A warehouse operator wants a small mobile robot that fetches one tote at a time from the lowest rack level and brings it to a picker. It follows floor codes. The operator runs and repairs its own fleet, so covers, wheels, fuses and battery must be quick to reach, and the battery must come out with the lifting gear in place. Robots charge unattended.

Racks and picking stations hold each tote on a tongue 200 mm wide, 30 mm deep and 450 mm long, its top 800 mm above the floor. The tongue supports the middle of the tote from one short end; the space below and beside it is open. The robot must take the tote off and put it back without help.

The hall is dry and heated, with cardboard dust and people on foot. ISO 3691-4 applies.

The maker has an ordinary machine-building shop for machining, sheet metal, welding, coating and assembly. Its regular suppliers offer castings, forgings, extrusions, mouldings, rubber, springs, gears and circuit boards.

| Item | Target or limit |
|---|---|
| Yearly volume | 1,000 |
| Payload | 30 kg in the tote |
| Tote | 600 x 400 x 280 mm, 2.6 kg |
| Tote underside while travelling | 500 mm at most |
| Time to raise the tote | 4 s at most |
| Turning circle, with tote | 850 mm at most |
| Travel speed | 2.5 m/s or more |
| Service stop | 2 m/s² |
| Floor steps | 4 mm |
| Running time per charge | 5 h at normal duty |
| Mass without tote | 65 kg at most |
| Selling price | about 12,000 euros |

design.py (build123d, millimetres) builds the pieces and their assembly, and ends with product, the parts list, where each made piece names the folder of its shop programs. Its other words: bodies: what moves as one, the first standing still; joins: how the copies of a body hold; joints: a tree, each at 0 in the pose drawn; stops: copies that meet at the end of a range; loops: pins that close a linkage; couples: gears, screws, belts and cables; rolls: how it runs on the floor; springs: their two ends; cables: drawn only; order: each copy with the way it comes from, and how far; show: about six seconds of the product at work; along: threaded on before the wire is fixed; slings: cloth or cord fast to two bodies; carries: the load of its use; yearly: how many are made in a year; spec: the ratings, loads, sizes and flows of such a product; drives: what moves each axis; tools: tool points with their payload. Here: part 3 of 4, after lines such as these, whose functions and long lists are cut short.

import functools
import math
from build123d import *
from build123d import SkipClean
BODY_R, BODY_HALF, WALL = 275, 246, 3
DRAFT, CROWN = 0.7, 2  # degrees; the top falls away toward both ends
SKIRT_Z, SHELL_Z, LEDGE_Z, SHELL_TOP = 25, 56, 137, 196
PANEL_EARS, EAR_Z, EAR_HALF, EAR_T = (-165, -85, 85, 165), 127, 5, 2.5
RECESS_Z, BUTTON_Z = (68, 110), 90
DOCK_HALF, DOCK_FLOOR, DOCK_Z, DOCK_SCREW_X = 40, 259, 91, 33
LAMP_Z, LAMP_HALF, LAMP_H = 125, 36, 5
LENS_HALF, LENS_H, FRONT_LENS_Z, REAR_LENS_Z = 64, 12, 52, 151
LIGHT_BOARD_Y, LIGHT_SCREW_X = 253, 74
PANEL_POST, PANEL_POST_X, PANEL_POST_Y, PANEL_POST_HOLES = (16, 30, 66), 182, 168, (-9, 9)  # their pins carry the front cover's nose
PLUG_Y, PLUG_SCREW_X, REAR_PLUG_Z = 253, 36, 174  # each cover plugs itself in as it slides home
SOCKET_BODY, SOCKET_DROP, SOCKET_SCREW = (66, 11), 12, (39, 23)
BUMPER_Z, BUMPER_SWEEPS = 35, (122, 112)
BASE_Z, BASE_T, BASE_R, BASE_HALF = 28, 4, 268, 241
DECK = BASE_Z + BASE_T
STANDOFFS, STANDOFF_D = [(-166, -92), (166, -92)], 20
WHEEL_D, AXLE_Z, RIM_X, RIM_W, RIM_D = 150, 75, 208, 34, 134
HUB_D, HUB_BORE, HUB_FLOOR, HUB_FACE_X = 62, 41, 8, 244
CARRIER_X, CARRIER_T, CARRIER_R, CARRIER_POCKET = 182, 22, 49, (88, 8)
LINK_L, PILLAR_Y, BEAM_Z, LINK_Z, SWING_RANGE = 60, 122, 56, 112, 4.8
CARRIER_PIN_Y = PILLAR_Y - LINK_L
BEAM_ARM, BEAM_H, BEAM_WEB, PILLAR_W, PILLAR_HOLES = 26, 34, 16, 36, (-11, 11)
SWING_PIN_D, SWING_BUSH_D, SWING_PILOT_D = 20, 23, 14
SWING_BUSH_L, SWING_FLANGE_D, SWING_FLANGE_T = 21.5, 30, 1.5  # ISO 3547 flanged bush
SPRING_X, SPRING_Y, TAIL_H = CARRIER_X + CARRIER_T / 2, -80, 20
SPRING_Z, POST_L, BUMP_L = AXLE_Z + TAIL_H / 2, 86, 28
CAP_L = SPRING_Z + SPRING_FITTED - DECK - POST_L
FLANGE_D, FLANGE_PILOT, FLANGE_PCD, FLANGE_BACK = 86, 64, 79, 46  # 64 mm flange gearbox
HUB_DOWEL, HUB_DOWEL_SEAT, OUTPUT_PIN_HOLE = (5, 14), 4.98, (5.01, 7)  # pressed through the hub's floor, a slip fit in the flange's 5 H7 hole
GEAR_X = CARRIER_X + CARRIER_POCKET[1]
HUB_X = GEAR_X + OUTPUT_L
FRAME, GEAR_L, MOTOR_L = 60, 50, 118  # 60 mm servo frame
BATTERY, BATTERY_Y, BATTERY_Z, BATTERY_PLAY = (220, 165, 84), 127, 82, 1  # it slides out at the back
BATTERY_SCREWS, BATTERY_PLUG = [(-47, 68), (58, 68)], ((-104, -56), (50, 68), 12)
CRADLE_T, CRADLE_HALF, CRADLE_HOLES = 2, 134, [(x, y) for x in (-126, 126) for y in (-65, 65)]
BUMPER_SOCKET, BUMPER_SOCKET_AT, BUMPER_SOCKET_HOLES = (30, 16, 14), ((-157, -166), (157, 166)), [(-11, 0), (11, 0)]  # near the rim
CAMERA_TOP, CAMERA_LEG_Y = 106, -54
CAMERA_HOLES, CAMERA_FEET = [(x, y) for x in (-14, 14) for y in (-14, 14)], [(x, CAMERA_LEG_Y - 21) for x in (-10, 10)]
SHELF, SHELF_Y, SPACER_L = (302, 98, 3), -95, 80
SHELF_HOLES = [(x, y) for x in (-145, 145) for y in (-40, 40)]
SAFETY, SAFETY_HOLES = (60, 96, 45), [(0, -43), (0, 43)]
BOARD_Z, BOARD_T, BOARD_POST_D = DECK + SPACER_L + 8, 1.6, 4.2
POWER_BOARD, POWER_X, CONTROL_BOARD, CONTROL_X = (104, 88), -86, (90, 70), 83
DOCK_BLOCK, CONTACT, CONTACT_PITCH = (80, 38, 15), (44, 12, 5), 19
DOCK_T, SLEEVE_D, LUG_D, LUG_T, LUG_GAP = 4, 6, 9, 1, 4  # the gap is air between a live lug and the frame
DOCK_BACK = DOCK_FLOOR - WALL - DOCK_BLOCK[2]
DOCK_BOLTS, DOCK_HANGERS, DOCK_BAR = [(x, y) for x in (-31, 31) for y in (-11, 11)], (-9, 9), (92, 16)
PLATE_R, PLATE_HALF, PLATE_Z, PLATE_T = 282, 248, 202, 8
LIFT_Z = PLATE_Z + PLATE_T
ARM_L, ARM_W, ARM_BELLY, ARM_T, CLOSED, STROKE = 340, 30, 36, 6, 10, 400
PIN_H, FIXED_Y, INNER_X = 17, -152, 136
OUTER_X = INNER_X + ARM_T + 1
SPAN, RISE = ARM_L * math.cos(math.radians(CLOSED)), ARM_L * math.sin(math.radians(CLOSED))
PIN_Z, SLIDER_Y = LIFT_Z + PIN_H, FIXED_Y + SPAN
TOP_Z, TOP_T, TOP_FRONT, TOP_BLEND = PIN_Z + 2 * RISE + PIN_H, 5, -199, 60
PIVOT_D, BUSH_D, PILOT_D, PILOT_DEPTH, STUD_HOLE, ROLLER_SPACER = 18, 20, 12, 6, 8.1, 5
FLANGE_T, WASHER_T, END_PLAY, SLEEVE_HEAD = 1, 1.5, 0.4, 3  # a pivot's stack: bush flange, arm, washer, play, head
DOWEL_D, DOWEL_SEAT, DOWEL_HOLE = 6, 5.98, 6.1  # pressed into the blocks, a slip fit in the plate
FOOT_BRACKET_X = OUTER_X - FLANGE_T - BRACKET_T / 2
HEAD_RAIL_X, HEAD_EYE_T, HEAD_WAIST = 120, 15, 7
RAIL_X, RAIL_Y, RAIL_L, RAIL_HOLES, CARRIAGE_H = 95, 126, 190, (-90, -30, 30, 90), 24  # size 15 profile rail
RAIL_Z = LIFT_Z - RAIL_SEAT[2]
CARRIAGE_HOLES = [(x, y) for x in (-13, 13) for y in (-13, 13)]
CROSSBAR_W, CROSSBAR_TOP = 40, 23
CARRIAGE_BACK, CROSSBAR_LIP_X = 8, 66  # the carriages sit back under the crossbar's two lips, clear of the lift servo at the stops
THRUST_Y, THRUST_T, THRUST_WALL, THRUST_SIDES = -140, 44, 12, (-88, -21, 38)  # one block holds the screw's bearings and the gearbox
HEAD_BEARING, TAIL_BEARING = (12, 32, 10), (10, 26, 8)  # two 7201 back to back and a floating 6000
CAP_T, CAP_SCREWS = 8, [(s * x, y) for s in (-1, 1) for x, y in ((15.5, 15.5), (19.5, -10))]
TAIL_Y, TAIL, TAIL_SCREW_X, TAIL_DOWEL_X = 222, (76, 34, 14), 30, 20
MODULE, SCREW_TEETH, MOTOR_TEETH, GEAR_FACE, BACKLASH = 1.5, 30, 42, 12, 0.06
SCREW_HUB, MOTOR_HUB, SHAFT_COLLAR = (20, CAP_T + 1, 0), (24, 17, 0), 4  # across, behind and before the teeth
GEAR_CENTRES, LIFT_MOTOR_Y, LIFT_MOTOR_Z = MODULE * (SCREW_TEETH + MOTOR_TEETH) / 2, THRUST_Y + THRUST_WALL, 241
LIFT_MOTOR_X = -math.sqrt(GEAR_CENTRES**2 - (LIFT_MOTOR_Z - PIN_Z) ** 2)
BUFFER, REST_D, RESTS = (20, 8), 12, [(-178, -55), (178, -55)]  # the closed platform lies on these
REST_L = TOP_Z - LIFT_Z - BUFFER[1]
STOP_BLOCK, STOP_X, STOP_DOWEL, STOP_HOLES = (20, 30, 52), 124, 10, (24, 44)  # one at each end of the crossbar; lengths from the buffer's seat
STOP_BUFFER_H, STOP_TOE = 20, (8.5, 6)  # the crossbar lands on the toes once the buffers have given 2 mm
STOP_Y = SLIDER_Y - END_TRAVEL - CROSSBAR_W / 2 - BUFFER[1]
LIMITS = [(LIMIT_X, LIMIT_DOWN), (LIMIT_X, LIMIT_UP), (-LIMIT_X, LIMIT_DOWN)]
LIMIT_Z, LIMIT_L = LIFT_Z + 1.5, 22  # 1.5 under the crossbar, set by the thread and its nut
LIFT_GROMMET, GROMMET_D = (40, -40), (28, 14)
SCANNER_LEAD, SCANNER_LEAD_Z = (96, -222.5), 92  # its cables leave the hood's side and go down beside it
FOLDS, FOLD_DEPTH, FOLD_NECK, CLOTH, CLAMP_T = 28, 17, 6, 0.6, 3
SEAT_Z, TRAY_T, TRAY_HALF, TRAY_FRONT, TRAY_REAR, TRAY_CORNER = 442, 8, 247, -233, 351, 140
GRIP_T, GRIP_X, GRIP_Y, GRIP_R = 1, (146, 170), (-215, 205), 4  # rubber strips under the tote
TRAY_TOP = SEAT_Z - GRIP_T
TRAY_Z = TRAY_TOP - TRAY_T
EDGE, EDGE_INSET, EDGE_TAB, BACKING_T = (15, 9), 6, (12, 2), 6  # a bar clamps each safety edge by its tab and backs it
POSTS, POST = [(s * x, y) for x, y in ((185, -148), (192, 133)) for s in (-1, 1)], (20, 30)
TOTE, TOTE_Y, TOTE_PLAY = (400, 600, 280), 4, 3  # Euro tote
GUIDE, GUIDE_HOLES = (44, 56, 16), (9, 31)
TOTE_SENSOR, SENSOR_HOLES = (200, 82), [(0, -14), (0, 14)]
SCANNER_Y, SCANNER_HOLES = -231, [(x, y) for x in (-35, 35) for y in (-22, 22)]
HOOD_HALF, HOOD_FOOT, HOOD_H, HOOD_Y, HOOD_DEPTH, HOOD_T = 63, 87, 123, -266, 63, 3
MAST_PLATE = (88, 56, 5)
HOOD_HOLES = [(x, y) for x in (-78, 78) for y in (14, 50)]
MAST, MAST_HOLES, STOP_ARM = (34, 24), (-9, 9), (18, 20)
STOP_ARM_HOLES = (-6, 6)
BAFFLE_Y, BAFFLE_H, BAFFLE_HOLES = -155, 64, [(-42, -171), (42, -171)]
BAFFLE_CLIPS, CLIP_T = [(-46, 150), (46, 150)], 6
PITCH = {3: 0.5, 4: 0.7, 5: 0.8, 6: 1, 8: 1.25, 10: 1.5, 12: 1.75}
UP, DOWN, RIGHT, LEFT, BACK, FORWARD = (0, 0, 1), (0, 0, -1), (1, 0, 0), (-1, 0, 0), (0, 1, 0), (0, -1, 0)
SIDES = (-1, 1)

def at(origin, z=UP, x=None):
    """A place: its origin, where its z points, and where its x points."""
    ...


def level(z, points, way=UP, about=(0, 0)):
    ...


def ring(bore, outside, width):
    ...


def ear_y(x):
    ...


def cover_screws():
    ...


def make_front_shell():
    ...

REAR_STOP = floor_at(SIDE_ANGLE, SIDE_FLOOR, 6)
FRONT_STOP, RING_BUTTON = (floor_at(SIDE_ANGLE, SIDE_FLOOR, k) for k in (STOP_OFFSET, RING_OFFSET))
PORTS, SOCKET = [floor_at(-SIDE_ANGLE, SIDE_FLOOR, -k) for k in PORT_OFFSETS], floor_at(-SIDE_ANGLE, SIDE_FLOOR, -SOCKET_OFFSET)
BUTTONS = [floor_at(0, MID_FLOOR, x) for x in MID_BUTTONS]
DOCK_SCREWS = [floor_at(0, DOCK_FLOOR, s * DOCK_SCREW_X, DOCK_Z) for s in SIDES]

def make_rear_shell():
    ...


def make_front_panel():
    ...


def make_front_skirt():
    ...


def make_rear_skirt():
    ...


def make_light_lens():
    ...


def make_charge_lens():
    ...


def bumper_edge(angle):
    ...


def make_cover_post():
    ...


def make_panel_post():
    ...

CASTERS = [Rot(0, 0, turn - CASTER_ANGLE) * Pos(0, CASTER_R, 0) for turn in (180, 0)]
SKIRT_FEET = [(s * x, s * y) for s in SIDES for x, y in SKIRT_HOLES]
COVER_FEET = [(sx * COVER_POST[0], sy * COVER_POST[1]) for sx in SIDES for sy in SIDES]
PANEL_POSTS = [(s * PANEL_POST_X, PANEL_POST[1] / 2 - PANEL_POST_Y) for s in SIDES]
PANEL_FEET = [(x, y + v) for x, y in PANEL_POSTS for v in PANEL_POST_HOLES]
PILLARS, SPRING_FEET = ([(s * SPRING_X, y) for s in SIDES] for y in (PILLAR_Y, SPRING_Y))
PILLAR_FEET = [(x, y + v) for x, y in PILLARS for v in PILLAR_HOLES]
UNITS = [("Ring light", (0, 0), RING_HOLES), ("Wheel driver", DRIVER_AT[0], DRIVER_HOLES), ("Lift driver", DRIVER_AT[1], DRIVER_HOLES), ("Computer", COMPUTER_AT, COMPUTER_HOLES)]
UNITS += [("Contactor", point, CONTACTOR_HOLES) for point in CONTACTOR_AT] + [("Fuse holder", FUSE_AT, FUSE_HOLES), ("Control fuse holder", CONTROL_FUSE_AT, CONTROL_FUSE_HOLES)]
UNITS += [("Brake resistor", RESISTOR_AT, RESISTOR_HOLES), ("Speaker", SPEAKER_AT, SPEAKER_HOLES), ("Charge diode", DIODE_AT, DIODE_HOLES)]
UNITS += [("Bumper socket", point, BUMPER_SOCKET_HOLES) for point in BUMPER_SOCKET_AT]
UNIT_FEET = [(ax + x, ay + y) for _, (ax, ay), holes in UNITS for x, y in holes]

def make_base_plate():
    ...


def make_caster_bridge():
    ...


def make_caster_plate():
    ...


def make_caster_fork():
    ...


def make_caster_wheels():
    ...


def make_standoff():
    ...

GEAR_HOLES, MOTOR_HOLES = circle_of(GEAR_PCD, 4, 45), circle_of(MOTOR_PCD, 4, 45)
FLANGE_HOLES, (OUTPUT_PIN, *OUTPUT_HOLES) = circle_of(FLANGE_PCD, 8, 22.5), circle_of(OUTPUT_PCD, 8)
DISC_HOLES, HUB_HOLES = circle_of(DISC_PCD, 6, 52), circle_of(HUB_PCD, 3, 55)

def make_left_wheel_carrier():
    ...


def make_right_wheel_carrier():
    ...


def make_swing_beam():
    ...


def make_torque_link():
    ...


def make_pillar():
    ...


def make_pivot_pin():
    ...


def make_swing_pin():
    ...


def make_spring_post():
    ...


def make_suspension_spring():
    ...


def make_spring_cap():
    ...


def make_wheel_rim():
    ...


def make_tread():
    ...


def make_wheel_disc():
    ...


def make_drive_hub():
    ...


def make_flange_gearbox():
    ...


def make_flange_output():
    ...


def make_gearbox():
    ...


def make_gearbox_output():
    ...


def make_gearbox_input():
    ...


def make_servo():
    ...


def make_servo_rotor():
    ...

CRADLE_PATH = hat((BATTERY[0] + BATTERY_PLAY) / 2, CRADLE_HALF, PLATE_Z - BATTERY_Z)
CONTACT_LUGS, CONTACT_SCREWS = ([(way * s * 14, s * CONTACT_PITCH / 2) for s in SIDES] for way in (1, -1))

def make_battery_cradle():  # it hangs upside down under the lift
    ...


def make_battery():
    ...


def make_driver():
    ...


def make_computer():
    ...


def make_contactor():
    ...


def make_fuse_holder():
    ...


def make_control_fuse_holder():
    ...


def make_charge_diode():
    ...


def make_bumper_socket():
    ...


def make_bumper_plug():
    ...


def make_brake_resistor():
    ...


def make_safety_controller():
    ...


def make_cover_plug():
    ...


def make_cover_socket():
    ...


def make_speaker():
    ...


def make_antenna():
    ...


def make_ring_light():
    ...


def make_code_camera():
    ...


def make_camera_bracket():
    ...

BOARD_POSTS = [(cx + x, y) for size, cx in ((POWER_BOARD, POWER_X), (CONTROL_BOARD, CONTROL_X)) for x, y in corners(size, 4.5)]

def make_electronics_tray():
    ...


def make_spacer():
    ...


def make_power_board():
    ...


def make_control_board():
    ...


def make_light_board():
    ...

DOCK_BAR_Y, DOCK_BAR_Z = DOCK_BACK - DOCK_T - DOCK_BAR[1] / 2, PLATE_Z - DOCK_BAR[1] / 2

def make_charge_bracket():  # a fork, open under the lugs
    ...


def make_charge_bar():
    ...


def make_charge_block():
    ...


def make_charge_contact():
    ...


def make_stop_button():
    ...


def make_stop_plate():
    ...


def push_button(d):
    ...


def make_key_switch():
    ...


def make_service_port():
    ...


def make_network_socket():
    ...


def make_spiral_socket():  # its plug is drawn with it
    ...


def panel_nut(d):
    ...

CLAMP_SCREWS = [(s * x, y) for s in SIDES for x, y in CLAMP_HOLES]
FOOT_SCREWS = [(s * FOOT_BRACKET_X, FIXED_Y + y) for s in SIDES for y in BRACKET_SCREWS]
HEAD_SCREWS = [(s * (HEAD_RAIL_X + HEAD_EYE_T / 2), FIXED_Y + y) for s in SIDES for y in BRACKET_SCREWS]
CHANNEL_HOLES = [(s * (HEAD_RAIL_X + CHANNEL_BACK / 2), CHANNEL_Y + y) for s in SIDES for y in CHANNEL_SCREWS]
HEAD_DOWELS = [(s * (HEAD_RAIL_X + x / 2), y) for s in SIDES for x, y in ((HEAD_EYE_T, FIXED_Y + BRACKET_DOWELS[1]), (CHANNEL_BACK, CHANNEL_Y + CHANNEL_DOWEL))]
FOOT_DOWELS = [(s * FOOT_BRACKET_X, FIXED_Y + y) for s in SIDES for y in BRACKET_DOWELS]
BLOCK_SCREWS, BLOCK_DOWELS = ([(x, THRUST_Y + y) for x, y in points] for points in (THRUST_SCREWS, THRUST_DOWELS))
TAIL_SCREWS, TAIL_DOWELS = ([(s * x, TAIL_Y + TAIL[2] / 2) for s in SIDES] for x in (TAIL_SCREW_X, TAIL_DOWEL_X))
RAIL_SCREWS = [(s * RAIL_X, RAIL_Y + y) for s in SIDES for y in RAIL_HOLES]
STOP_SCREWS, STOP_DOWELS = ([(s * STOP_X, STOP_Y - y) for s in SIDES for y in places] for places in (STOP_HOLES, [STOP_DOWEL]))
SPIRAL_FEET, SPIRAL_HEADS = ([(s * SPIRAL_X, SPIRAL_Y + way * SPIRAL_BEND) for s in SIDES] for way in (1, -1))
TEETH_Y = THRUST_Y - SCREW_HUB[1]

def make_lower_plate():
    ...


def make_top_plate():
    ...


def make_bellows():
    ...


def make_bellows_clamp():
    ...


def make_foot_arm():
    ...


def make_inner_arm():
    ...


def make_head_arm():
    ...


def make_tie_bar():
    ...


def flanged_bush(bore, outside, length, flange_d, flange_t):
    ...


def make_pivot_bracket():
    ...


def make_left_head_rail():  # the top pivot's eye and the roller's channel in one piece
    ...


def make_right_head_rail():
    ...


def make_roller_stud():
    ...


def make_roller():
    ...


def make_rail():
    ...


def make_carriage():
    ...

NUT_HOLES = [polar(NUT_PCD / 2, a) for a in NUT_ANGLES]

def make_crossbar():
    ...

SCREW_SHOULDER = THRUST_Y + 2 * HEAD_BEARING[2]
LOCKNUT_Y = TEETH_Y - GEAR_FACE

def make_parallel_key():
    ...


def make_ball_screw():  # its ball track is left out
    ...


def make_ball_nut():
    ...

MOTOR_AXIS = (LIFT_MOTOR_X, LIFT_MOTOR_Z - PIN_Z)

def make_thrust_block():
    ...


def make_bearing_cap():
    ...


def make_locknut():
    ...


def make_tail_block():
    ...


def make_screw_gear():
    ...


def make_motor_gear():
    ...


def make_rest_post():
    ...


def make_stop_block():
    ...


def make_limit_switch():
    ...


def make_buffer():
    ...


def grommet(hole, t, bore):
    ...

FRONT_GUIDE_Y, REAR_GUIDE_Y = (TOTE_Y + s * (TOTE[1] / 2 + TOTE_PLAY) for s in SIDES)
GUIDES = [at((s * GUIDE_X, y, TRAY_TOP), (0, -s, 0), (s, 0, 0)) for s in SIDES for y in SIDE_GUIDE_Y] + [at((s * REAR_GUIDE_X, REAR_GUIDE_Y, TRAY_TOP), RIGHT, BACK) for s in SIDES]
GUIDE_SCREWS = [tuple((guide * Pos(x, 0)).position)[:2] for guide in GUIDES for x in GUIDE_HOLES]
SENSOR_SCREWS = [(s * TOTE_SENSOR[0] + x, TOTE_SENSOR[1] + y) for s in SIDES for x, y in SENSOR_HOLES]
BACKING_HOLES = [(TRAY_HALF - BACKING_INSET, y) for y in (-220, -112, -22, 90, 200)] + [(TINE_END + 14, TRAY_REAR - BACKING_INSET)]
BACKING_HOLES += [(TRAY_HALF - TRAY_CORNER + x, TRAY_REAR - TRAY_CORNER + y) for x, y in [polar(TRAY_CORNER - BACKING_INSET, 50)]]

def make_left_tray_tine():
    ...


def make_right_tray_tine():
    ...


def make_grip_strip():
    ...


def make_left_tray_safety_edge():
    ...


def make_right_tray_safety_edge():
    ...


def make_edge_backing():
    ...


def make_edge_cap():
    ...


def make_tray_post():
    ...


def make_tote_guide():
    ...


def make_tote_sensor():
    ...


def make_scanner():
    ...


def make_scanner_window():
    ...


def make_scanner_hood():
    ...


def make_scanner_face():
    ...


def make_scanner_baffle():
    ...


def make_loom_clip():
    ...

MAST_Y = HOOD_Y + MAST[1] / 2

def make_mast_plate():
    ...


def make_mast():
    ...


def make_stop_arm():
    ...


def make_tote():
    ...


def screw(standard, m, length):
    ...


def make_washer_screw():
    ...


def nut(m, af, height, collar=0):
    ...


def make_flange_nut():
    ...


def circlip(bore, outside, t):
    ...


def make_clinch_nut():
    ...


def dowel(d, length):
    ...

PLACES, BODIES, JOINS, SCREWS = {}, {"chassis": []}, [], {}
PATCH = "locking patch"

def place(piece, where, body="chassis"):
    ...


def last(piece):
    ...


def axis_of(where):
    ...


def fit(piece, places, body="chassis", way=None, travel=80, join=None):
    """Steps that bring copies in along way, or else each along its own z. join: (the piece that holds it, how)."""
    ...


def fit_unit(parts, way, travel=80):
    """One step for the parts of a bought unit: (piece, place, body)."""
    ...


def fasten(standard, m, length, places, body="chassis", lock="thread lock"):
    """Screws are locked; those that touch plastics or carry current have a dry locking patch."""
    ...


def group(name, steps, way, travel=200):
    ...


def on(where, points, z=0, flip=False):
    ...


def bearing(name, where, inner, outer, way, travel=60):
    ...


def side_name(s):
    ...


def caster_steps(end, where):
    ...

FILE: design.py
def gearmotor_steps(name, face, length, fixed, output, rotor, holding, turn=0):
    """A gearbox at its mounting face, the steps that hold it there, and the servo on its back."""
    back, away = face * Pos(0, 0, -length), tuple(-v for v in axis_of(face))
    steps = fit_unit([(f"{name} gearbox", face, fixed), (f"{name} gearbox output", face * Rot(0, 0, turn), output), (f"{name} gearbox input", back, rotor)], away) + holding()
    steps += fit_unit([(f"{name} servo", back, fixed), (f"{name} servo rotor", back, rotor)], away)
    return steps + fasten("ISO4762", 5, 16, on(back, MOTOR_HOLES, -7, True), fixed)


def pin_steps(kind, face, arm, body, length):
    """Washer, sleeve and screw of a pivot. face: the arm's side that carries the bush's flange; body: what the sleeve is screwed to."""
    flange, m = {"Pivot": (FLANGE_T, 8), "Swing": (SWING_FLANGE_T, 10)}[kind]
    seat = face * Pos(0, 0, -flange)
    steps = fit("Thrust washer" if kind == "Pivot" else "Swing washer", face * Pos(0, 0, arm + END_PLAY), body, travel=10) + fit(f"{kind} pin", seat, body, travel=arm + 12)
    return steps + fasten("ISO4762", m, length, seat * Pos(0, 0, flange + arm + WASHER_T + END_PLAY + SLEEVE_HEAD), body)


def drive_steps(s):
    side, out, inward = side_name(s), (s, 0, 0), (-s, 0, 0)
    carrier, wheel, link = f"{side} carrier", f"{side} wheel", f"{side} link"
    axle = lambda x: at((s * x, 0, AXLE_Z), out, (0, s, 0))
    eye = lambda y, z: at((s * (CARRIER_X - (SWING_FLANGE_T if z == BEAM_Z else FLANGE_T)), y, z), inward)
    pins = ((CARRIER_PIN_Y, carrier), (PILLAR_Y, "chassis"))

    steps = fit(f"{side.title()} wheel carrier", at((s * CARRIER_X, 0, AXLE_Z), RIGHT, BACK), carrier)
    flange = lambda: fasten("ISO4762", 4, 16, on(axle(GEAR_X), FLANGE_HOLES, -4, True), carrier)
    steps += gearmotor_steps("Wheel", axle(GEAR_X), FLANGE_BACK, carrier, wheel, f"{side} rotor", flange)
    hub = fit("Drive hub", axle(HUB_X), wheel) + fit("Hub dowel", on(axle(HUB_X), [OUTPUT_PIN], HUB_FLOOR, True), wheel, travel=15, join=("Drive hub", "press"))
    steps += group(f"{side} hub", hub, out, 80) + fasten("ISO4762", 5, 16, on(axle(HUB_X), OUTPUT_HOLES, HUB_FLOOR), wheel)
    disc = axle(RIM_X + RIM_W)
    rim = fit("Wheel rim", axle(RIM_X), wheel) + fit("Tread", axle(RIM_X), wheel, join=("Wheel rim", "overmould"))
    rim += fit("Wheel disc", disc, wheel) + fasten("ISO10642", 4, 16, on(disc, DISC_HOLES, 4), wheel)
    steps += group(wheel, rim, out, 60) + fasten("ISO10642", 5, 16, on(disc, HUB_HOLES, 6), wheel)

    bushes = fit("Swing bush", [eye(y, BEAM_Z) * Pos(0, 0, END_PLAY / 2) for y, _ in pins], "swing beam", out, join=("Swing beam", "press"))
    pillar = fit("Pillar", at((s * CARRIER_X, PILLAR_Y, DECK), out, (0, s, 0))) + fit("Dowel", Pos(s * SPRING_X, PILLAR_Y, BASE_Z), way=DOWN, join=("Pillar", "press"))
    steps = bushes + group(f"{side} drive", steps, out) + pin_steps("Swing", eye(CARRIER_PIN_Y, BEAM_Z), BEAM_ARM, carrier, 55)
    steps += group(f"{side} pillar", pillar, out) + pin_steps("Swing", eye(PILLAR_Y, BEAM_Z), BEAM_ARM, "chassis", 55)
    upper = fit("Torque link", eye(PILLAR_Y - LINK_L / 2, LINK_Z), link) + fit("Pivot bush", [eye(y, LINK_Z) for y, _ in pins], link, out, join=("Torque link", "press"))
    return steps + group(link, upper, inward, 30) + [step for y, body in pins for step in pin_steps("Pivot", eye(y, LINK_Z), ARM_T, body, 30)]


def axle_steps():
    steps = []
    for foot in SPRING_FEET:
        steps += fit("Spring post", Pos(*foot, DECK)) + fasten("ISO7380", 6, 16, level(BASE_Z, [foot], DOWN)) + fit("Bump stop", Pos(*foot, DECK), travel=120, join=("Spring post", "press"))
    axle = fit("Swing beam", Pos(0, PILLAR_Y - LINK_L / 2, BEAM_Z), "swing beam") + drive_steps(-1) + drive_steps(1)
    steps += group("drive axle", axle, UP) + fasten("ISO7380", 6, 16, level(BASE_Z, PILLAR_FEET, DOWN))
    for k, foot in enumerate(SPRING_FEET, 1):
        steps += fit("Bump stop", Pos(*foot, DECK + POST_L - BUMP_L)) + fit("Suspension spring", Pos(*foot, SPRING_Z)) + fit("Spring cap", Pos(*foot, DECK + POST_L))
        JOINS.append([last("Bump stop"), f"Spring post-{k}", "press"])
    return steps + fasten("ISO4762", 6, 35, level(DECK + POST_L + CAP_L + 4, SPRING_FEET))


def electric_steps():
    steps = [step for piece, point, _ in UNITS for step in fit(piece, Pos(*point, DECK))] + fasten("ISO7380", 4, 6, level(DECK + 2, UNIT_FEET), lock=PATCH)
    camera = fit("Camera bracket", at((0, 0, DECK), UP, BACK)) + fit("Code camera", Pos(0, 0, CAMERA_TOP), way=DOWN) + fasten("ISO7380", 3, 8, level(CAMERA_TOP + 3, CAMERA_HOLES), lock=PATCH)
    return steps + group("camera", camera, UP) + fasten("ISO7380", 4, 8, level(DECK + 3, CAMERA_FEET), lock=PATCH)


def post_steps():
    steps = fit("Cover post", [Pos(x, y, DECK) * Rot(0, 0, 0 if x > 0 else 180) for x, y in COVER_FEET]) + fasten("ISO7380", 5, 12, level(BASE_Z, COVER_FEET, DOWN))
    for k, (x, y) in enumerate(PANEL_POSTS, 1):
        steps += group(f"panel post {k}", fit("Panel post", Pos(x, y, DECK)) + fit("Dowel", at((x, 8 - PANEL_POST_Y, BUTTON_Z), FORWARD), join=("Panel post", "press")), UP)
    steps += fasten("ISO7380", 5, 12, level(BASE_Z, PANEL_FEET, DOWN))
    return steps + fit("Standoff", level(DECK, STANDOFFS)) + fasten("ISO7380", 8, 20, level(BASE_Z, STANDOFFS, DOWN))


def battery_steps():
    """The pack is drawn against one wall of its cradle by two screws."""
    steps = fit("Battery", Pos(BATTERY_PLAY / 2, BATTERY_Y, BATTERY_Z), way=BACK, travel=250)
    return steps + fasten("ISO7380", 5, 10, [at((CRADLE_PATH[3][0] + CRADLE_T, BATTERY_Y + y, BATTERY_Z + z), RIGHT) for y, z in BATTERY_SCREWS], lock=PATCH)


FRONT_PLUG, REAR_PLUG = Rot(0, 0, 180) * at((0, PLUG_Y, EAR_Z), FORWARD), at((0, PLUG_Y, REAR_PLUG_Z), FORWARD, LEFT)


def socket_steps(where):
    x, z = SOCKET_SCREW
    feet = [where * at((s * x, 2 - SOCKET_DROP, z), BACK) for s in SIDES]
    return fit("Cover socket", where, way=axis_of(feet[0]), travel=20) + fasten("ISO7380", 4, 8, feet, lock=PATCH)


def board_steps():
    shelf, about = DECK + SPACER_L, (0, SHELF_Y)
    steps = fit("Spacer", level(DECK, SHELF_HOLES, about=about))
    tray = fit("Electronics tray", Pos(0, SHELF_Y, shelf))
    tray += fit("Board standoff", level(shelf, BOARD_POSTS, about=about), way=DOWN, join=("Electronics tray", "press"))
    tray += fit("Power board", Pos(POWER_X, SHELF_Y, BOARD_Z)) + fit("Control board", Pos(CONTROL_X, SHELF_Y, BOARD_Z))
    tray += fasten("ISO7380", 3, 8, level(BOARD_Z + BOARD_T, BOARD_POSTS, about=about), lock=PATCH) + socket_steps(FRONT_PLUG)
    tray += fit("Safety controller", Pos(0, SHELF_Y, shelf + SHELF[2])) + fasten("ISO7380", 4, 6, level(shelf + SHELF[2] + 2, SAFETY_HOLES, about=about), lock=PATCH)
    return steps + group("boards", tray, UP) + fasten("ISO7380", 4, 8, level(shelf + SHELF[2], SHELF_HOLES, about=about), lock=PATCH)


def along_screw(y, way=FORWARD):
    return at((0, y, PIN_Z), way, RIGHT if way == FORWARD else LEFT)


MESH_ANGLE = math.degrees(math.atan2(MOTOR_AXIS[1], MOTOR_AXIS[0]))
MOTOR_GEAR_TURN = MESH_ANGLE - 180 + (MESH_ANGLE * SCREW_TEETH + 180) / MOTOR_TEETH


def screw_steps():
    flange, thrust = along_screw(SLIDER_Y + CROSSBAR_W / 2, BACK), along_screw(THRUST_Y)
    steps = fit("Crossbar", along_screw(SLIDER_Y, BACK), "crossbar", UP)
    steps += fit_unit([("Ball screw", along_screw(SCREW_SHOULDER, BACK), "screw"), ("Ball nut", flange, "crossbar")], BACK, 420)
    steps += fasten("ISO4762", 5, 20, on(flange, NUT_HOLES, 10), "crossbar")

    face = at((LIFT_MOTOR_X, LIFT_MOTOR_Y, LIFT_MOTOR_Z), FORWARD)
    head = fit("Thrust block", thrust) + fit("Dowel", level(PLATE_Z + 1, BLOCK_DOWELS), way=DOWN, join=("Thrust block", "press"))
    head += gearmotor_steps("Lift", face, GEAR_L, "chassis", "motor gear", "lift rotor", lambda: fasten("ISO10642", 5, 20, on(face, GEAR_HOLES, THRUST_WALL)), MOTOR_GEAR_TURN)
    steps += group("lift motor", head, FORWARD, 100)
    for k in range(2):
        steps += bearing("Head bearing", along_screw(SCREW_SHOULDER - k * HEAD_BEARING[2]), "screw", "chassis", FORWARD, 60)
    steps += fit("Parallel key", along_screw(SCREW_SHOULDER, BACK), "screw", RIGHT, 10, join=("Ball screw", "press"))
    steps += fit("Bearing cap", thrust) + fasten("ISO10642", 5, 20, on(thrust, CAP_SCREWS, CAP_T))
    steps += fit("Screw gear", along_screw(TEETH_Y), "screw") + fit("Locknut", along_screw(LOCKNUT_Y), "screw")
    gear = face * Pos(0, 0, LIFT_MOTOR_Y - TEETH_Y) * Rot(0, 0, MOTOR_GEAR_TURN)
    end = gear * Pos(0, 0, GEAR_FACE + MOTOR_HUB[2])
    steps += fit("Motor gear", gear, "motor gear") + fit("Shaft end washer", end, "motor gear", travel=10) + fasten("ISO7380", 5, 12, end * Pos(0, 0, 2), "motor gear")

    tail = fit("Tail block", along_screw(TAIL_Y)) + fit("Dowel", level(PLATE_Z + 1, TAIL_DOWELS), way=DOWN, join=("Tail block", "press"))
    steps += group("tail block", tail, BACK, 60) + bearing("Tail bearing", along_screw(TAIL_Y + 2, BACK), "screw", "chassis", BACK)
    return steps + fit("Tail circlip", along_screw(TAIL_Y + 10.05, BACK), "screw", join=("Ball screw", "snap"))


def spiral_socket_steps(places, plate, body):
    return fit("Spiral cable socket", places, body, travel=30) + fit("Panel nut M16", [where * Pos(0, 0, -plate) * Rot(180, 0, 0) for where in places], body, travel=20)


def lift_drive_steps():
    below = lambda points: level(PLATE_Z, points, DOWN)
    steps = fit("Lower plate", Pos(0, 0, PLATE_Z)) + fit("Lift grommet", Pos(*LIFT_GROMMET, PLATE_Z), join=("Lower plate", "snap")) + spiral_socket_steps(below(SPIRAL_FEET), PLATE_T, "chassis")
    steps += fit("Rail", level(RAIL_Z, [(s * RAIL_X, RAIL_Y) for s in SIDES])) + fasten("ISO4762", 4, 16, level(RAIL_Z + 7.2, RAIL_SCREWS))
    carriages = [(s * RAIL_X, SLIDER_Y + CARRIAGE_BACK) for s in SIDES]
    steps += fit("Carriage", level(RAIL_Z, carriages), "crossbar", BACK) + group("ball screw", screw_steps(), UP) + fasten("ISO4762", 6, 20, below(BLOCK_SCREWS))
    steps += fit("Charge bar", Pos(0, DOCK_BAR_Y, DOCK_BAR_Z), way=DOWN) + fasten("ISO10642", 5, 35, level(PLATE_Z - DOCK_BAR[1], TAIL_SCREWS, DOWN)) + socket_steps(REAR_PLUG)
    steps += fasten("ISO4762", 4, 22, [p for middle in carriages for p in level(PIN_Z + CROSSBAR_TOP, CARRIAGE_HOLES, about=middle)], "crossbar")
    for s, point in zip(SIDES, STOP_DOWELS):
        seat = at((s * STOP_X, STOP_Y, LIFT_Z), BACK, LEFT)
        stop = fit("Stop block", seat) + fit("Dowel", Pos(*point, PLATE_Z + 1), way=DOWN, join=("Stop block", "press")) + fit("Buffer", seat * Pos(0, STOP_BUFFER_H), travel=15)
        steps += group(f"{side_name(s)} stop", stop, UP, 60)
    steps += fasten("ISO4762", 6, 20, below(STOP_SCREWS))
    return steps + fit("Limit switch", level(LIMIT_Z, LIMITS), way=DOWN, travel=25) + fit("Switch nut", below(LIMITS), travel=22)


def scissor_steps():
    stage = lambda s, x, y, k, rising: at((s * x, y, PIN_Z + k * RISE), (s, 0, 0), (0, (FIXED_Y + SLIDER_Y - 2 * y) / ARM_L, rising * RISE / ARM_L))
    pivot = lambda arm, k, z=0: arm * Pos(k * ARM_L / 2, 0, z)
    pin = lambda arm, k, body, length=30: pin_steps("Pivot", pivot(arm, k), ARM_T, body, length)

    def arm(piece, where, body, bushes, s, way=None):
        steps = fit(piece, where, body) + fit("Pivot bush", [pivot(where, k) for k in bushes], body, (-s, 0, 0), join=(piece, "press"))
        return group(last(piece).lower(), steps, way or (s, 0, 0), 40)

    def tie(y, z, body):
        return fit("Tie bar", at((-INNER_X, y, z), RIGHT), body, UP)

    steps, lower, upper = [], "lower inner arms", "upper inner arms"
    for s in SIDES:
        steps += fit("Pivot bracket", at((s * FOOT_BRACKET_X, FIXED_Y, LIFT_Z), RIGHT, BACK), way=UP)
        steps += fit("Dowel", level(PLATE_Z + 1, [p for p in FOOT_DOWELS if p[0] * s > 0]), way=DOWN, join=("Pivot bracket", "press"))
    steps += fasten("ISO4762", 6, 16, level(PLATE_Z, FOOT_SCREWS, DOWN))
    for s in SIDES:
        inner, foot = stage(s, INNER_X, SLIDER_Y, 0, 1), stage(s, OUTER_X, FIXED_Y, 0, 1)
        steps += arm("Inner arm", inner, lower, [0], s) + pin(inner, 0, "crossbar")
        steps += arm("Foot arm", foot, f"{side_name(s)} foot arm", [0, 1, 2], s) + pin(foot, 0, "chassis") + pin(foot, 1, lower)
        steps += fit("Pivot nut", pivot(inner, 1) * Rot(180, 0, 0), lower, travel=15)
    steps += tie(FIXED_Y, PIN_Z + RISE, lower)
    for s in SIDES:
        steps += arm("Inner arm", stage(s, INNER_X, FIXED_Y, 2, -1), upper, [0], s, UP)
    steps += tie(SLIDER_Y, PIN_Z + RISE, upper) + tie(FIXED_Y + SPAN / 2, PIN_Z + 1.5 * RISE, upper)
    for s in SIDES:
        side, head = side_name(s), stage(s, OUTER_X, FIXED_Y, 1, 1)
        steps += pin(stage(s, OUTER_X, FIXED_Y, 0, 1), 2, upper, 35)
        steps += arm("Head arm", head, f"{side} head arm", [0, 1], s) + pin(head, 0, lower, 35) + pin(head, 1, upper, 35)
        steps += fit_unit([("Roller stud", pivot(head, 2), f"{side} head arm"), ("Roller", pivot(head, 2), f"{side} roller")], (-s, 0, 0), 30)
        steps += fit("Roller spacer", pivot(head, 2, ARM_T), f"{side} head arm", travel=20) + fit("Roller nut", pivot(head, 2, ARM_T + ROLLER_SPACER), f"{side} head arm", travel=20)
        piece = f"{side.title()} head rail"
        rail = fit(piece, at((s * HEAD_RAIL_X, 0, TOP_Z), RIGHT, BACK), "platform") + fit("Dowel", level(TOP_Z + TOP_T - 16, [p for p in HEAD_DOWELS if p[0] * s > 0]), "platform", join=(piece, "press"))
        steps += group(piece.lower(), rail, (-s, 0, 0), 20) + pin(stage(s, INNER_X, FIXED_Y, 2, -1), 0, "platform")
    steps += fit("Rest post", level(LIFT_Z, RESTS)) + fasten("ISO4762", 6, 20, level(PLATE_Z, RESTS, DOWN))
    return steps + fit("Buffer", level(LIFT_Z + REST_L, RESTS), travel=15)


def clamp_steps(z, body):
    return [step for s in SIDES for step in fit("Bellows clamp", at((0, 0, z + CLAMP_T * (s < 0)), (0, 0, s), (s, 0, 0)), body, (s, 0, 0), 260)]


def tine_steps(s):
    side = side_name(s).title()
    tine, edge, mine = f"{side} tray tine", f"{side} tray safety edge", lambda points: [p for p in points if p[0] * s > 0]
    steps = fit(tine, Pos(0, 0, TRAY_Z), "platform") + fit("Tote guide", [g for g in GUIDES if g.position.X * s > 0], "platform", UP)
    steps += fasten("ISO10642", 5, 20, level(TRAY_Z, mine(GUIDE_SCREWS), DOWN), "platform", PATCH)
    steps += fit("Tote sensor", Pos(s * TOTE_SENSOR[0], TOTE_SENSOR[1], TRAY_Z) * Rot(0, 0, 90 - 90 * s), "platform", DOWN) + fasten("ISO10642", 4, 16, level(TRAY_TOP, mine(SENSOR_SCREWS)), "platform", PATCH)
    under = TRAY_Z - EDGE_TAB[1] - BACKING_T
    steps += fit(edge, Pos(0, 0, TRAY_Z), "platform", DOWN) + fit("Edge backing", at((0, 0, under + BACKING_T * (s < 0)), (0, 0, s), (s, 0, 0)), "platform", DOWN)
    steps += fasten("ISO7380", 4, 16, level(under, [(s * x, y) for x, y in BACKING_HOLES], DOWN), "platform", PATCH)
    steps += fit("Edge cap", at((s * (TRAY_HALF + 1.5), TRAY_FRONT, TRAY_Z - EDGE[1] / 2), FORWARD), "platform", join=(edge, "glue"))
    steps += fit("Grip strip", Pos(min(s * x for x in GRIP_X), 0, TRAY_TOP), "platform", join=(tine, "glue"))
    return group(tine.lower(), steps, UP)


def platform_steps():
    top = TOP_Z + TOP_T
    plate = fit("Top plate", Pos(0, 0, TOP_Z), "platform") + spiral_socket_steps(level(top, SPIRAL_HEADS), TOP_T, "platform")
    plate += fit("Tray post", level(top, POSTS), "platform") + fasten("ISO7380", 8, 20, level(TOP_Z, POSTS, DOWN), "platform")
    steps = group("top plate", plate, UP) + fasten("ISO4762", 6, 16, level(top, HEAD_SCREWS), "platform") + fasten("ISO10642", 5, 12, level(top, CHANNEL_HOLES), "platform")
    steps += clamp_steps(TOP_Z - CLOTH - CLAMP_T, "platform") + fasten("ISO4762", 3, 10, level(top, CLAMP_SCREWS), "platform", PATCH)
    return steps + tine_steps(-1) + tine_steps(1) + fasten("ISO10642", 8, 20, level(TRAY_TOP, POSTS), "platform")


def scanner_steps():
    scanner = Pos(0, SCANNER_Y, LIFT_Z)
    steps = fit_unit([("Scanner", scanner, "chassis"), ("Scanner window", scanner, "chassis")], UP, 300) + fasten("ISO7380", 5, 16, on(scanner, SCANNER_HOLES, -PLATE_T, True), lock=PATCH)
    clips = [at((x, BAFFLE_Y, z), BACK) for x, z in BAFFLE_CLIPS]
    baffle = fit("Scanner baffle", at((0, 0, PLATE_Z), UP, BACK)) + fit("Loom clip", clips, travel=15) + fasten("ISO7380", 4, 8, [clip * at((0, 0, -2), DOWN) for clip in clips], lock=PATCH)
    return steps + group("baffle", baffle, DOWN, 80) + fasten("ISO7380", 4, 8, level(PLATE_Z - 2, BAFFLE_HOLES, DOWN), lock=PATCH)

def hood_steps():
    hood = fit("Scanner hood", Pos(0, HOOD_Y + HOOD_DEPTH / 2, LIFT_Z)) + fit("Scanner face", at((0, HOOD_Y, LIFT_Z), FORWARD), join=("Scanner hood", "weld"))  # TIG tacks inside
    doubler = LIFT_Z + HOOD_H - HOOD_T - MAST_PLATE[2]
    hood += fit("Mast plate", Pos(0, HOOD_Y + 1, doubler), way=DOWN, join=("Scanner hood", "weld"))
    hood += fit("Hood grommet", at((HOOD_HALF - HOOD_T, SCANNER_LEAD[1], LIFT_Z + SCANNER_LEAD_Z), RIGHT), travel=20, join=("Scanner hood", "snap"))
    hood += fit("Mast", Pos(0, MAST_Y, LIFT_Z + HOOD_H)) + fasten("ISO7380", 5, 16, level(doubler, [(x, MAST_Y) for x in MAST_HOLES], DOWN))
    under, over = SEAT_Z - 2 - STOP_ARM[1], SEAT_Z - 2
    hood += fit("Stop arm", Pos(0, MAST_Y, under)) + fasten("ISO10642", 5, 30, level(over, [(0, MAST_Y + y) for y in STOP_ARM_HOLES]), lock=PATCH)
    hood += fit("Tote guide", at((0, FRONT_GUIDE_Y, over), LEFT, FORWARD), way=UP) + fasten("ISO10642", 5, 30, level(under, [(0, FRONT_GUIDE_Y - x) for x in GUIDE_HOLES], DOWN), lock=PATCH)
    return group("hood", hood, UP) + fit("Washer screw", level(LIFT_Z + HOOD_T, HOOD_HOLES, about=(0, HOOD_Y)), travel=15)


def dock_steps():
    seat = at((0, DOCK_BACK, DOCK_Z), BACK, LEFT)
    steps = fit("Charge block", seat) + fit("Charge contact", on(seat, [(0, s * CONTACT_PITCH / 2) for s in SIDES], DOCK_BLOCK[2]))
    steps += fit("Contact sleeve", on(seat, CONTACT_LUGS), way=FORWARD, travel=20) + fit("Ring lug", on(seat, CONTACT_LUGS, 0, True), travel=10)
    steps += fasten("ISO7380", 4, 20, on(seat, CONTACT_SCREWS, 0, True) + on(seat, CONTACT_LUGS, -LUG_T, True), lock=PATCH)
    steps += fit("Charge bracket", seat * Pos(0, 0, -DOCK_T), way=FORWARD) + fasten("ISO7380", 4, 12, on(seat, DOCK_BOLTS, -DOCK_T, True), lock=PATCH)
    return group("charge contacts", steps, BACK) + fasten("ISO7380", 5, 16, [at((x, DOCK_BACK, DOCK_BAR_Z), BACK) for x in DOCK_HANGERS], lock=PATCH)


def switch_steps(piece, where, d):
    return fit(piece, where, travel=50) + fit(f"Panel nut M{d}", where * Pos(0, 0, -WALL - (d == 22 and piece == "Stop button")) * Rot(180, 0, 0), travel=45)


def stop_steps(where):
    return fit("Stop plate", where, travel=30) + switch_steps("Stop button", where * Pos(0, 0, 1), 22)


def light_steps(turn, z, cover, lens="Light lens", drop=0):
    inward = axis_of(turn * at((0, 0, 0), FORWARD))
    seat = turn * at((0, LIGHT_BOARD_Y - BOARD_T, z), BACK, LEFT)
    steps = fit(lens, turn * Pos(0, 0, z - drop), way=inward, travel=30, join=(cover, "glue")) + fit("Light board", seat, way=inward, travel=30)
    return steps + fasten("TAPPING", 2.9, 9.5, on(seat, [(s * LIGHT_SCREW_X, 0) for s in SIDES], 0, True))


def plug_steps(where):
    return fit("Cover plug", where, travel=30) + fasten("TAPPING", 2.9, 9.5, on(where, [(s * PLUG_SCREW_X, 0) for s in SIDES], 2))


def skirt_steps():
    """The skirts go on, and their bumpers are plugged in, while the sides are still open."""
    steps = []
    for end, turn in (("Front", Rot(0, 0, 180)), ("Rear", Location())):
        piece = f"{end} skirt"
        steps += group(piece.lower(), fit(piece, turn) + fit(f"{end} bumper edge", turn, way=axis_of(turn * at((0, 0, 0), BACK)), join=(piece, "glue")), DOWN, 80)
    steps += fasten("ISO7380", 4, 8, level(SKIRT_Z, SKIRT_FEET, DOWN), lock=PATCH)
    return steps + [{"put": [place("Bumper plug", Pos(x, y, DECK + BUMPER_SOCKET[2]))], "path": [(0, 0, 25), (0, y, 25)]} for x, y in BUMPER_SOCKET_AT]


def cover_steps():
    front, rear = Rot(0, 0, 180), Location()
    panel = fit("Front panel", front) + light_steps(front, FRONT_LENS_Z, "Front panel")
    nose = fit("Front shell", front) + group("front panel", panel, BACK, 120)
    nose += fasten("TAPPING", 2.9, 9.5, [front * at((x, ear_y(x) - EAR_T, EAR_Z), FORWARD) for x in PANEL_EARS]) + plug_steps(FRONT_PLUG) + stop_steps(front * FRONT_STOP)
    nose += switch_steps("Power button", front * RING_BUTTON, 19) + switch_steps("Network socket", front * SOCKET, 22)
    for piece, where in zip(("Blue button", "Red button", "Green button", "Key switch", "Service port", "Charger socket"), BUTTONS + PORTS):
        nose += switch_steps(piece, front * where, 16)
    tail = fit("Rear shell", rear) + light_steps(rear, REAR_LENS_Z, "Rear shell") + stop_steps(REAR_STOP)
    tail += light_steps(rear, LAMP_Z, "Rear shell", "Charge lens", LAMP_H / 2) + plug_steps(REAR_PLUG)
    tail += fit("Antenna", [Pos(s * (BODY_HALF - WALL), 0, 172) * Rot(0, 0, s * DRAFT) * at((0, 60, 0), (-s, 0, 0)) for s in SIDES], travel=20, join=("Rear shell", "glue"))
    steps = group("front cover", nose, FORWARD, 300) + group("rear cover", tail, BACK, 300)
    return steps + fasten("ISO7380", 4, 12, [turn * where for turn in (front, rear) for where in cover_screws()] + DOCK_SCREWS, lock=PATCH)


def lift_steps():
    """The lift goes onto the chassis with its bellows open at the top, and is screwed down through it."""
    steps = lift_drive_steps() + scanner_steps() + scissor_steps()
    steps += fit("Bellows", Pos(0, 0, LIFT_Z), travel=200) + clamp_steps(LIFT_Z + CLOTH, "chassis") + fasten("ISO7380", 3, 12, level(PLATE_Z, CLAMP_SCREWS, DOWN), lock=PATCH)
    steps += fit("Battery cradle", at((0, BATTERY_Y, PLATE_Z), DOWN)) + fasten("ISO7380", 5, 10, level(PLATE_Z - CRADLE_T, CRADLE_HOLES, DOWN, (0, BATTERY_Y)))
    return group("lift", steps, UP, 250) + fasten("ISO10642", 8, 20, level(LIFT_Z, STANDOFFS + PILLARS)) + platform_steps() + hood_steps()


ORDER = fit("Base plate", Pos(0, 0, BASE_Z)) + caster_steps("front", CASTERS[0]) + caster_steps("rear", CASTERS[1])
ORDER += electric_steps() + axle_steps() + post_steps() + board_steps() + lift_steps() + battery_steps() + dock_steps()
ORDER += skirt_steps() + cover_steps() + fit("Tote", Pos(0, TOTE_Y, SEAT_Z), "platform", travel=100)


def copies(piece, shape):
    return [where * shape for where in PLACES[piece]]


if __name__ == "__main__":
    assembly = Compound(children=[
        *copies("Base plate", make_base_plate()),  # Base plate
        *copies("Caster bridge", make_caster_bridge()),  # Caster bridge
        *copies("Clinch nut", make_clinch_nut()),  # Clinch nut
        *copies("Caster plate", make_caster_plate()),  # Caster plate
        *copies("Caster fork", make_caster_fork()),  # Caster fork
        *copies("Caster wheels", make_caster_wheels()),  # Caster wheels
        *copies("Ring light", make_ring_light()),  # Ring light
        *copies("Wheel driver", make_driver()),  # Wheel driver
        *copies("Lift driver", make_driver()),  # Lift driver
        *copies("Computer", make_computer()),  # Computer
        *copies("Contactor", make_contactor()),  # Contactor
        *copies("Fuse holder", make_fuse_holder()),  # Fuse holder
        *copies("Control fuse holder", make_control_fuse_holder()),  # Control fuse holder
        *copies("Brake resistor", make_brake_resistor()),  # Brake resistor
        *copies("Speaker", make_speaker()),  # Speaker
        *copies("Charge diode", make_charge_diode()),  # Charge diode
        *copies("Bumper socket", make_bumper_socket()),  # Bumper socket
        *copies("Camera bracket", make_camera_bracket()),  # Camera bracket
        *copies("Code camera", make_code_camera()),  # Code camera
        *copies("Spring post", make_spring_post()),  # Spring post
        *copies("Bump stop", ring(9.7, 15, BUMP_L)),  # Bump stop
        *copies("Swing beam", make_swing_beam()),  # Swing beam
        *copies("Right wheel carrier", make_right_wheel_carrier()),  # Right wheel carrier
        *copies("Wheel gearbox", make_flange_gearbox()),  # Wheel gearbox
        *copies("Wheel gearbox output", make_flange_output()),  # Wheel gearbox output
        *copies("Wheel gearbox input", make_gearbox_input()),  # Wheel gearbox input
        *copies("Wheel servo", make_servo()),  # Wheel servo
        *copies("Wheel servo rotor", make_servo_rotor()),  # Wheel servo rotor
        *copies("Hub dowel", dowel(*HUB_DOWEL)),  # Hub dowel
        *copies("Drive hub", make_drive_hub()),  # Drive hub
        *copies("Wheel rim", make_wheel_rim()),  # Wheel rim
        *copies("Tread", make_tread()),  # Tread
        *copies("Wheel disc", make_wheel_disc()),  # Wheel disc
        *copies("Swing bush", flanged_bush(SWING_PIN_D, SWING_BUSH_D, SWING_BUSH_L, SWING_FLANGE_D, SWING_FLANGE_T)),  # Swing bush
        *copies("Pillar", make_pillar()),  # Pillar
        *copies("Dowel", dowel(DOWEL_D, 16)),  # Dowel
        *copies("Swing washer", ring(SWING_PIN_D + 0.2, SWING_PIN_D + 8, WASHER_T)),  # Swing washer
        *copies("Swing pin", make_swing_pin()),  # Swing pin
        *copies("Torque link", make_torque_link()),  # Torque link
        *copies("Pivot bush", flanged_bush(PIVOT_D, BUSH_D, FLANGE_T + ARM_T - 0.2, PIVOT_D + 8, FLANGE_T)),  # Pivot bush
        *copies("Thrust washer", ring(PIVOT_D + 0.2, PIVOT_D + 8, WASHER_T)),  # Thrust washer
        *copies("Pivot pin", make_pivot_pin()),  # Pivot pin
        *copies("Left wheel carrier", make_left_wheel_carrier()),  # Left wheel carrier
        *copies("Suspension spring", make_suspension_spring()),  # Suspension spring
        *copies("Spring cap", make_spring_cap()),  # Spring cap
        *copies("Cover post", make_cover_post()),  # Cover post
        *copies("Panel post", make_panel_post()),  # Panel post
        *copies("Standoff", make_standoff()),  # Standoff
        *copies("Spacer", make_spacer()),  # Spacer
        *copies("Electronics tray", make_electronics_tray()),  # Electronics tray
        *copies("Board standoff", ring(3, BOARD_POST_D, 8)),  # Board standoff
        *copies("Power board", make_power_board()),  # Power board
        *copies("Control board", make_control_board()),  # Control board
        *copies("Cover socket", make_cover_socket()),  # Cover socket
        *copies("Safety controller", make_safety_controller()),  # Safety controller
        *copies("Lower plate", make_lower_plate()),  # Lower plate
        *copies("Lift grommet", grommet(GROMMET_D[0], PLATE_T, 22)),  # Lift grommet
        *copies("Spiral cable socket", make_spiral_socket()),  # Spiral cable socket
        *copies("Panel nut M16", panel_nut(15.9)),  # Panel nut M16
        *copies("Rail", make_rail()),  # Rail
        *copies("Carriage", make_carriage()),  # Carriage
        *copies("Crossbar", make_crossbar()),  # Crossbar
        *copies("Ball screw", make_ball_screw()),  # Ball screw
        *copies("Ball nut", make_ball_nut()),  # Ball nut
        *copies("Thrust block", make_thrust_block()),  # Thrust block
        *copies("Lift gearbox", make_gearbox()),  # Lift gearbox
        *copies("Lift gearbox output", make_gearbox_output()),  # Lift gearbox output
        *copies("Lift gearbox input", make_gearbox_input()),  # Lift gearbox input
        *copies("Lift servo", make_servo()),  # Lift servo
        *copies("Lift servo rotor", make_servo_rotor()),  # Lift servo rotor
        *copies("Head bearing inner ring", ring(HEAD_BEARING[0], 22, HEAD_BEARING[2])),  # Head bearing inner ring
        *copies("Head bearing outer ring", ring(22.1, *HEAD_BEARING[1:])),  # Head bearing outer ring
        *copies("Bearing cap", make_bearing_cap()),  # Bearing cap
        *copies("Parallel key", make_parallel_key()),  # Parallel key
        *copies("Screw gear", make_screw_gear()),  # Screw gear
        *copies("Locknut", make_locknut()),  # Locknut
        *copies("Motor gear", make_motor_gear()),  # Motor gear
        *copies("Shaft end washer", ring(5.3, 20, 2)),  # Shaft end washer
        *copies("Tail block", make_tail_block()),  # Tail block
        *copies("Tail bearing inner ring", ring(TAIL_BEARING[0], 15.1, TAIL_BEARING[2])),  # Tail bearing inner ring
        *copies("Tail bearing outer ring", ring(15.2, *TAIL_BEARING[1:])),  # Tail bearing outer ring
        *copies("Tail circlip", circlip(9.6, 14, 1)),  # Tail circlip
        *copies("Charge bar", make_charge_bar()),  # Charge bar
        *copies("Stop block", make_stop_block()),  # Stop block
        *copies("Buffer", make_buffer()),  # Buffer
        *copies("Limit switch", make_limit_switch()),  # Limit switch
        *copies("Switch nut", nut(8, 13, 4)),  # Switch nut
        *copies("Scanner", make_scanner()),  # Scanner
        *copies("Scanner window", make_scanner_window()),  # Scanner window
        *copies("Scanner baffle", make_scanner_baffle()),  # Scanner baffle
        *copies("Loom clip", make_loom_clip()),  # Loom clip
        *copies("Pivot bracket", make_pivot_bracket()),  # Pivot bracket
        *copies("Inner arm", make_inner_arm()),  # Inner arm
        *copies("Foot arm", make_foot_arm()),  # Foot arm
        *copies("Pivot nut", make_flange_nut()),  # Pivot nut
        *copies("Tie bar", make_tie_bar()),  # Tie bar
        *copies("Head arm", make_head_arm()),  # Head arm
        *copies("Roller stud", make_roller_stud()),  # Roller stud
        *copies("Roller", make_roller()),  # Roller
        *copies("Roller spacer", ring(8.4, 16, ROLLER_SPACER)),  # Roller spacer
        *copies("Roller nut", nut(8, 13, 6.8, 2.4)),  # Roller nut
        *copies("Right head rail", make_right_head_rail()),  # Right head rail
        *copies("Left head rail", make_left_head_rail()),  # Left head rail
        *copies("Rest post", make_rest_post()),  # Rest post
        *copies("Bellows", make_bellows()),  # Bellows
        *copies("Bellows clamp", make_bellows_clamp()),  # Bellows clamp
        *copies("Battery cradle", make_battery_cradle()),  # Battery cradle
        *copies("Top plate", make_top_plate()),  # Top plate
        *copies("Tray post", make_tray_post()),  # Tray post
        *copies("Right tray tine", make_right_tray_tine()),  # Right tray tine
        *copies("Tote guide", make_tote_guide()),  # Tote guide
        *copies("Tote sensor", make_tote_sensor()),  # Tote sensor
        *copies("Right tray safety edge", make_right_tray_safety_edge()),  # Right tray safety edge
        *copies("Edge backing", make_edge_backing()),  # Edge backing
        *copies("Edge cap", make_edge_cap()),  # Edge cap
        *copies("Grip strip", make_grip_strip()),  # Grip strip
        *copies("Left tray tine", make_left_tray_tine()),  # Left tray tine
        *copies("Left tray safety edge", make_left_tray_safety_edge()),  # Left tray safety edge
        *copies("Scanner hood", make_scanner_hood()),  # Scanner hood
        *copies("Scanner face", make_scanner_face()),  # Scanner face
        *copies("Mast plate", make_mast_plate()),  # Mast plate
        *copies("Hood grommet", grommet(GROMMET_D[1], HOOD_T, 8.4)),  # Hood grommet
        *copies("Mast", make_mast()),  # Mast
        *copies("Stop arm", make_stop_arm()),  # Stop arm
        *copies("Washer screw", make_washer_screw()),  # Washer screw
        *copies("Battery", make_battery()),  # Battery
        *copies("Charge block", make_charge_block()),  # Charge block
        *copies("Charge contact", make_charge_contact()),  # Charge contact
        *copies("Contact sleeve", ring(4.2, SLEEVE_D, DOCK_BLOCK[2])),  # Contact sleeve
        *copies("Ring lug", ring(4.3, LUG_D, LUG_T)),  # Ring lug
        *copies("Charge bracket", make_charge_bracket()),  # Charge bracket
        *copies("Front panel", make_front_panel()),  # Front panel
        *copies("Light lens", make_light_lens()),  # Light lens
        *copies("Light board", make_light_board()),  # Light board
        *copies("Front shell", make_front_shell()),  # Front shell
        *copies("Cover plug", make_cover_plug()),  # Cover plug
        *copies("Stop plate", make_stop_plate()),  # Stop plate
        *copies("Stop button", make_stop_button()),  # Stop button
        *copies("Panel nut M22", panel_nut(21.9)),  # Panel nut M22
        *copies("Power button", push_button(19)),  # Power button
        *copies("Panel nut M19", panel_nut(18.9)),  # Panel nut M19
        *copies("Network socket", make_network_socket()),  # Network socket
        *copies("Blue button", push_button(16)),  # Blue button
        *copies("Red button", push_button(16)),  # Red button
        *copies("Green button", push_button(16)),  # Green button
        *copies("Key switch", make_key_switch()),  # Key switch
        *copies("Service port", make_service_port()),  # Service port
        *copies("Charger socket", make_service_port()),  # Charger socket
        *copies("Rear shell", make_rear_shell()),  # Rear shell
        *copies("Charge lens", make_charge_lens()),  # Charge lens
        *copies("Antenna", make_antenna()),  # Antenna
        *copies("Front skirt", make_front_skirt()),  # Front skirt
        *copies("Front bumper edge", bumper_edge(BUMPER_SWEEPS[0])),  # Front bumper edge
        *copies("Rear skirt", make_rear_skirt()),  # Rear skirt
        *copies("Rear bumper edge", bumper_edge(BUMPER_SWEEPS[1])),  # Rear bumper edge
        *copies("Bumper plug", make_bumper_plug()),  # Bumper plug
        *copies("Tote", make_tote()),  # Tote
        *copies("Countersunk screw M4x16, locking patch", screw("ISO10642", 4, 16)),  # Countersunk screw M4x16, locking patch
        *copies("Countersunk screw M4x16, thread lock", screw("ISO10642", 4, 16)),  # Countersunk screw M4x16, thread lock
        *copies("Countersunk screw M5x12, thread lock", screw("ISO10642", 5, 12)),  # Countersunk screw M5x12, thread lock
        *copies("Countersunk screw M5x16, thread lock", screw("ISO10642", 5, 16)),  # Countersunk screw M5x16, thread lock
        *copies("Countersunk screw M5x20, locking patch", screw("ISO10642", 5, 20)),  # Countersunk screw M5x20, locking patch
        *copies("Countersunk screw M5x20, thread lock", screw("ISO10642", 5, 20)),  # Countersunk screw M5x20, thread lock
        *copies("Countersunk screw M5x30, locking patch", screw("ISO10642", 5, 30)),  # Countersunk screw M5x30, locking patch
        *copies("Countersunk screw M5x35, thread lock", screw("ISO10642", 5, 35)),  # Countersunk screw M5x35, thread lock
        *copies("Countersunk screw M8x20, thread lock", screw("ISO10642", 8, 20)),  # Countersunk screw M8x20, thread lock
        *copies("Cap screw M3x10, locking patch", screw("ISO4762", 3, 10)),  # Cap screw M3x10, locking patch
        *copies("Cap screw M4x16, thread lock", screw("ISO4762", 4, 16)),  # Cap screw M4x16, thread lock
        *copies("Cap screw M4x22, thread lock", screw("ISO4762", 4, 22)),  # Cap screw M4x22, thread lock
        *copies("Cap screw M5x16, thread lock", screw("ISO4762", 5, 16)),  # Cap screw M5x16, thread lock
        *copies("Cap screw M5x20, thread lock", screw("ISO4762", 5, 20)),  # Cap screw M5x20, thread lock
        *copies("Cap screw M6x16, thread lock", screw("ISO4762", 6, 16)),  # Cap screw M6x16, thread lock
        *copies("Cap screw M6x20, thread lock", screw("ISO4762", 6, 20)),  # Cap screw M6x20, thread lock
        *copies("Cap screw M6x35, thread lock", screw("ISO4762", 6, 35)),  # Cap screw M6x35, thread lock
        *copies("Cap screw M8x30, thread lock", screw("ISO4762", 8, 30)),  # Cap screw M8x30, thread lock
        *copies("Cap screw M8x35, thread lock", screw("ISO4762", 8, 35)),  # Cap screw M8x35, thread lock
        *copies("Cap screw M10x55, thread lock", screw("ISO4762", 10, 55)),  # Cap screw M10x55, thread lock
        *copies("Button screw M3x8, locking patch", screw("ISO7380", 3, 8)),  # Button screw M3x8, locking patch
        *copies("Button screw M3x12, locking patch", screw("ISO7380", 3, 12)),  # Button screw M3x12, locking patch
        *copies("Button screw M4x6, locking patch", screw("ISO7380", 4, 6)),  # Button screw M4x6, locking patch
        *copies("Button screw M4x8, locking patch", screw("ISO7380", 4, 8)),  # Button screw M4x8, locking patch
        *copies("Button screw M4x12, locking patch", screw("ISO7380", 4, 12)),  # Button screw M4x12, locking patch
        *copies("Button screw M4x16, locking patch", screw("ISO7380", 4, 16)),  # Button screw M4x16, locking patch
        *copies("Button screw M4x20, locking patch", screw("ISO7380", 4, 20)),  # Button screw M4x20, locking patch
        *copies("Button screw M5x10, locking patch", screw("ISO7380", 5, 10)),  # Button screw M5x10, locking patch
        *copies("Button screw M5x10, thread lock", screw("ISO7380", 5, 10)),  # Button screw M5x10, thread lock
        *copies("Button screw M5x12, thread lock", screw("ISO7380", 5, 12)),  # Button screw M5x12, thread lock
        *copies("Button screw M5x16, locking patch", screw("ISO7380", 5, 16)),  # Button screw M5x16, locking patch
        *copies("Button screw M5x16, thread lock", screw("ISO7380", 5, 16)),  # Button screw M5x16, thread lock
        *copies("Button screw M6x12, thread lock", screw("ISO7380", 6, 12)),  # Button screw M6x12, thread lock
        *copies("Button screw M6x16, thread lock", screw("ISO7380", 6, 16)),  # Button screw M6x16, thread lock
        *copies("Button screw M8x20, thread lock", screw("ISO7380", 8, 20)),  # Button screw M8x20, thread lock
        *copies("Tapping screw 2.9x9.5", screw("TAPPING", 2.9, 9.5)),  # Tapping screw 2.9x9.5
    ])


def made(material, finish, **more):
    return {"material": material, "finish": finish, **more}


def bought(name, finish, grams=None, material=None, threads=(), **more):
    extras = {"grams": grams, "material": material, "threads": list(threads)}
    return {"bought": name, "finish": finish, **{k: v for k, v in extras.items() if v}, **more}


def thread(male, d, z0, z1, points=((0, 0),), pitch=None):
    return [{"male": male, "d": d, "pitch": pitch or PITCH[d], "from": [x, y, z0], "to": [x, y, z1]} for x, y in points]


STEEL, S355, C45, ALU, COVER = "mild steel S235", "structural steel S355", "steel C45", "aluminium 6061-T6", "PC-ABS"
BLACK, ORANGE, DARK, ZINC = "#1b1b1c paint", "#d9411e paint", "#202022 plastic", "zinc steel"
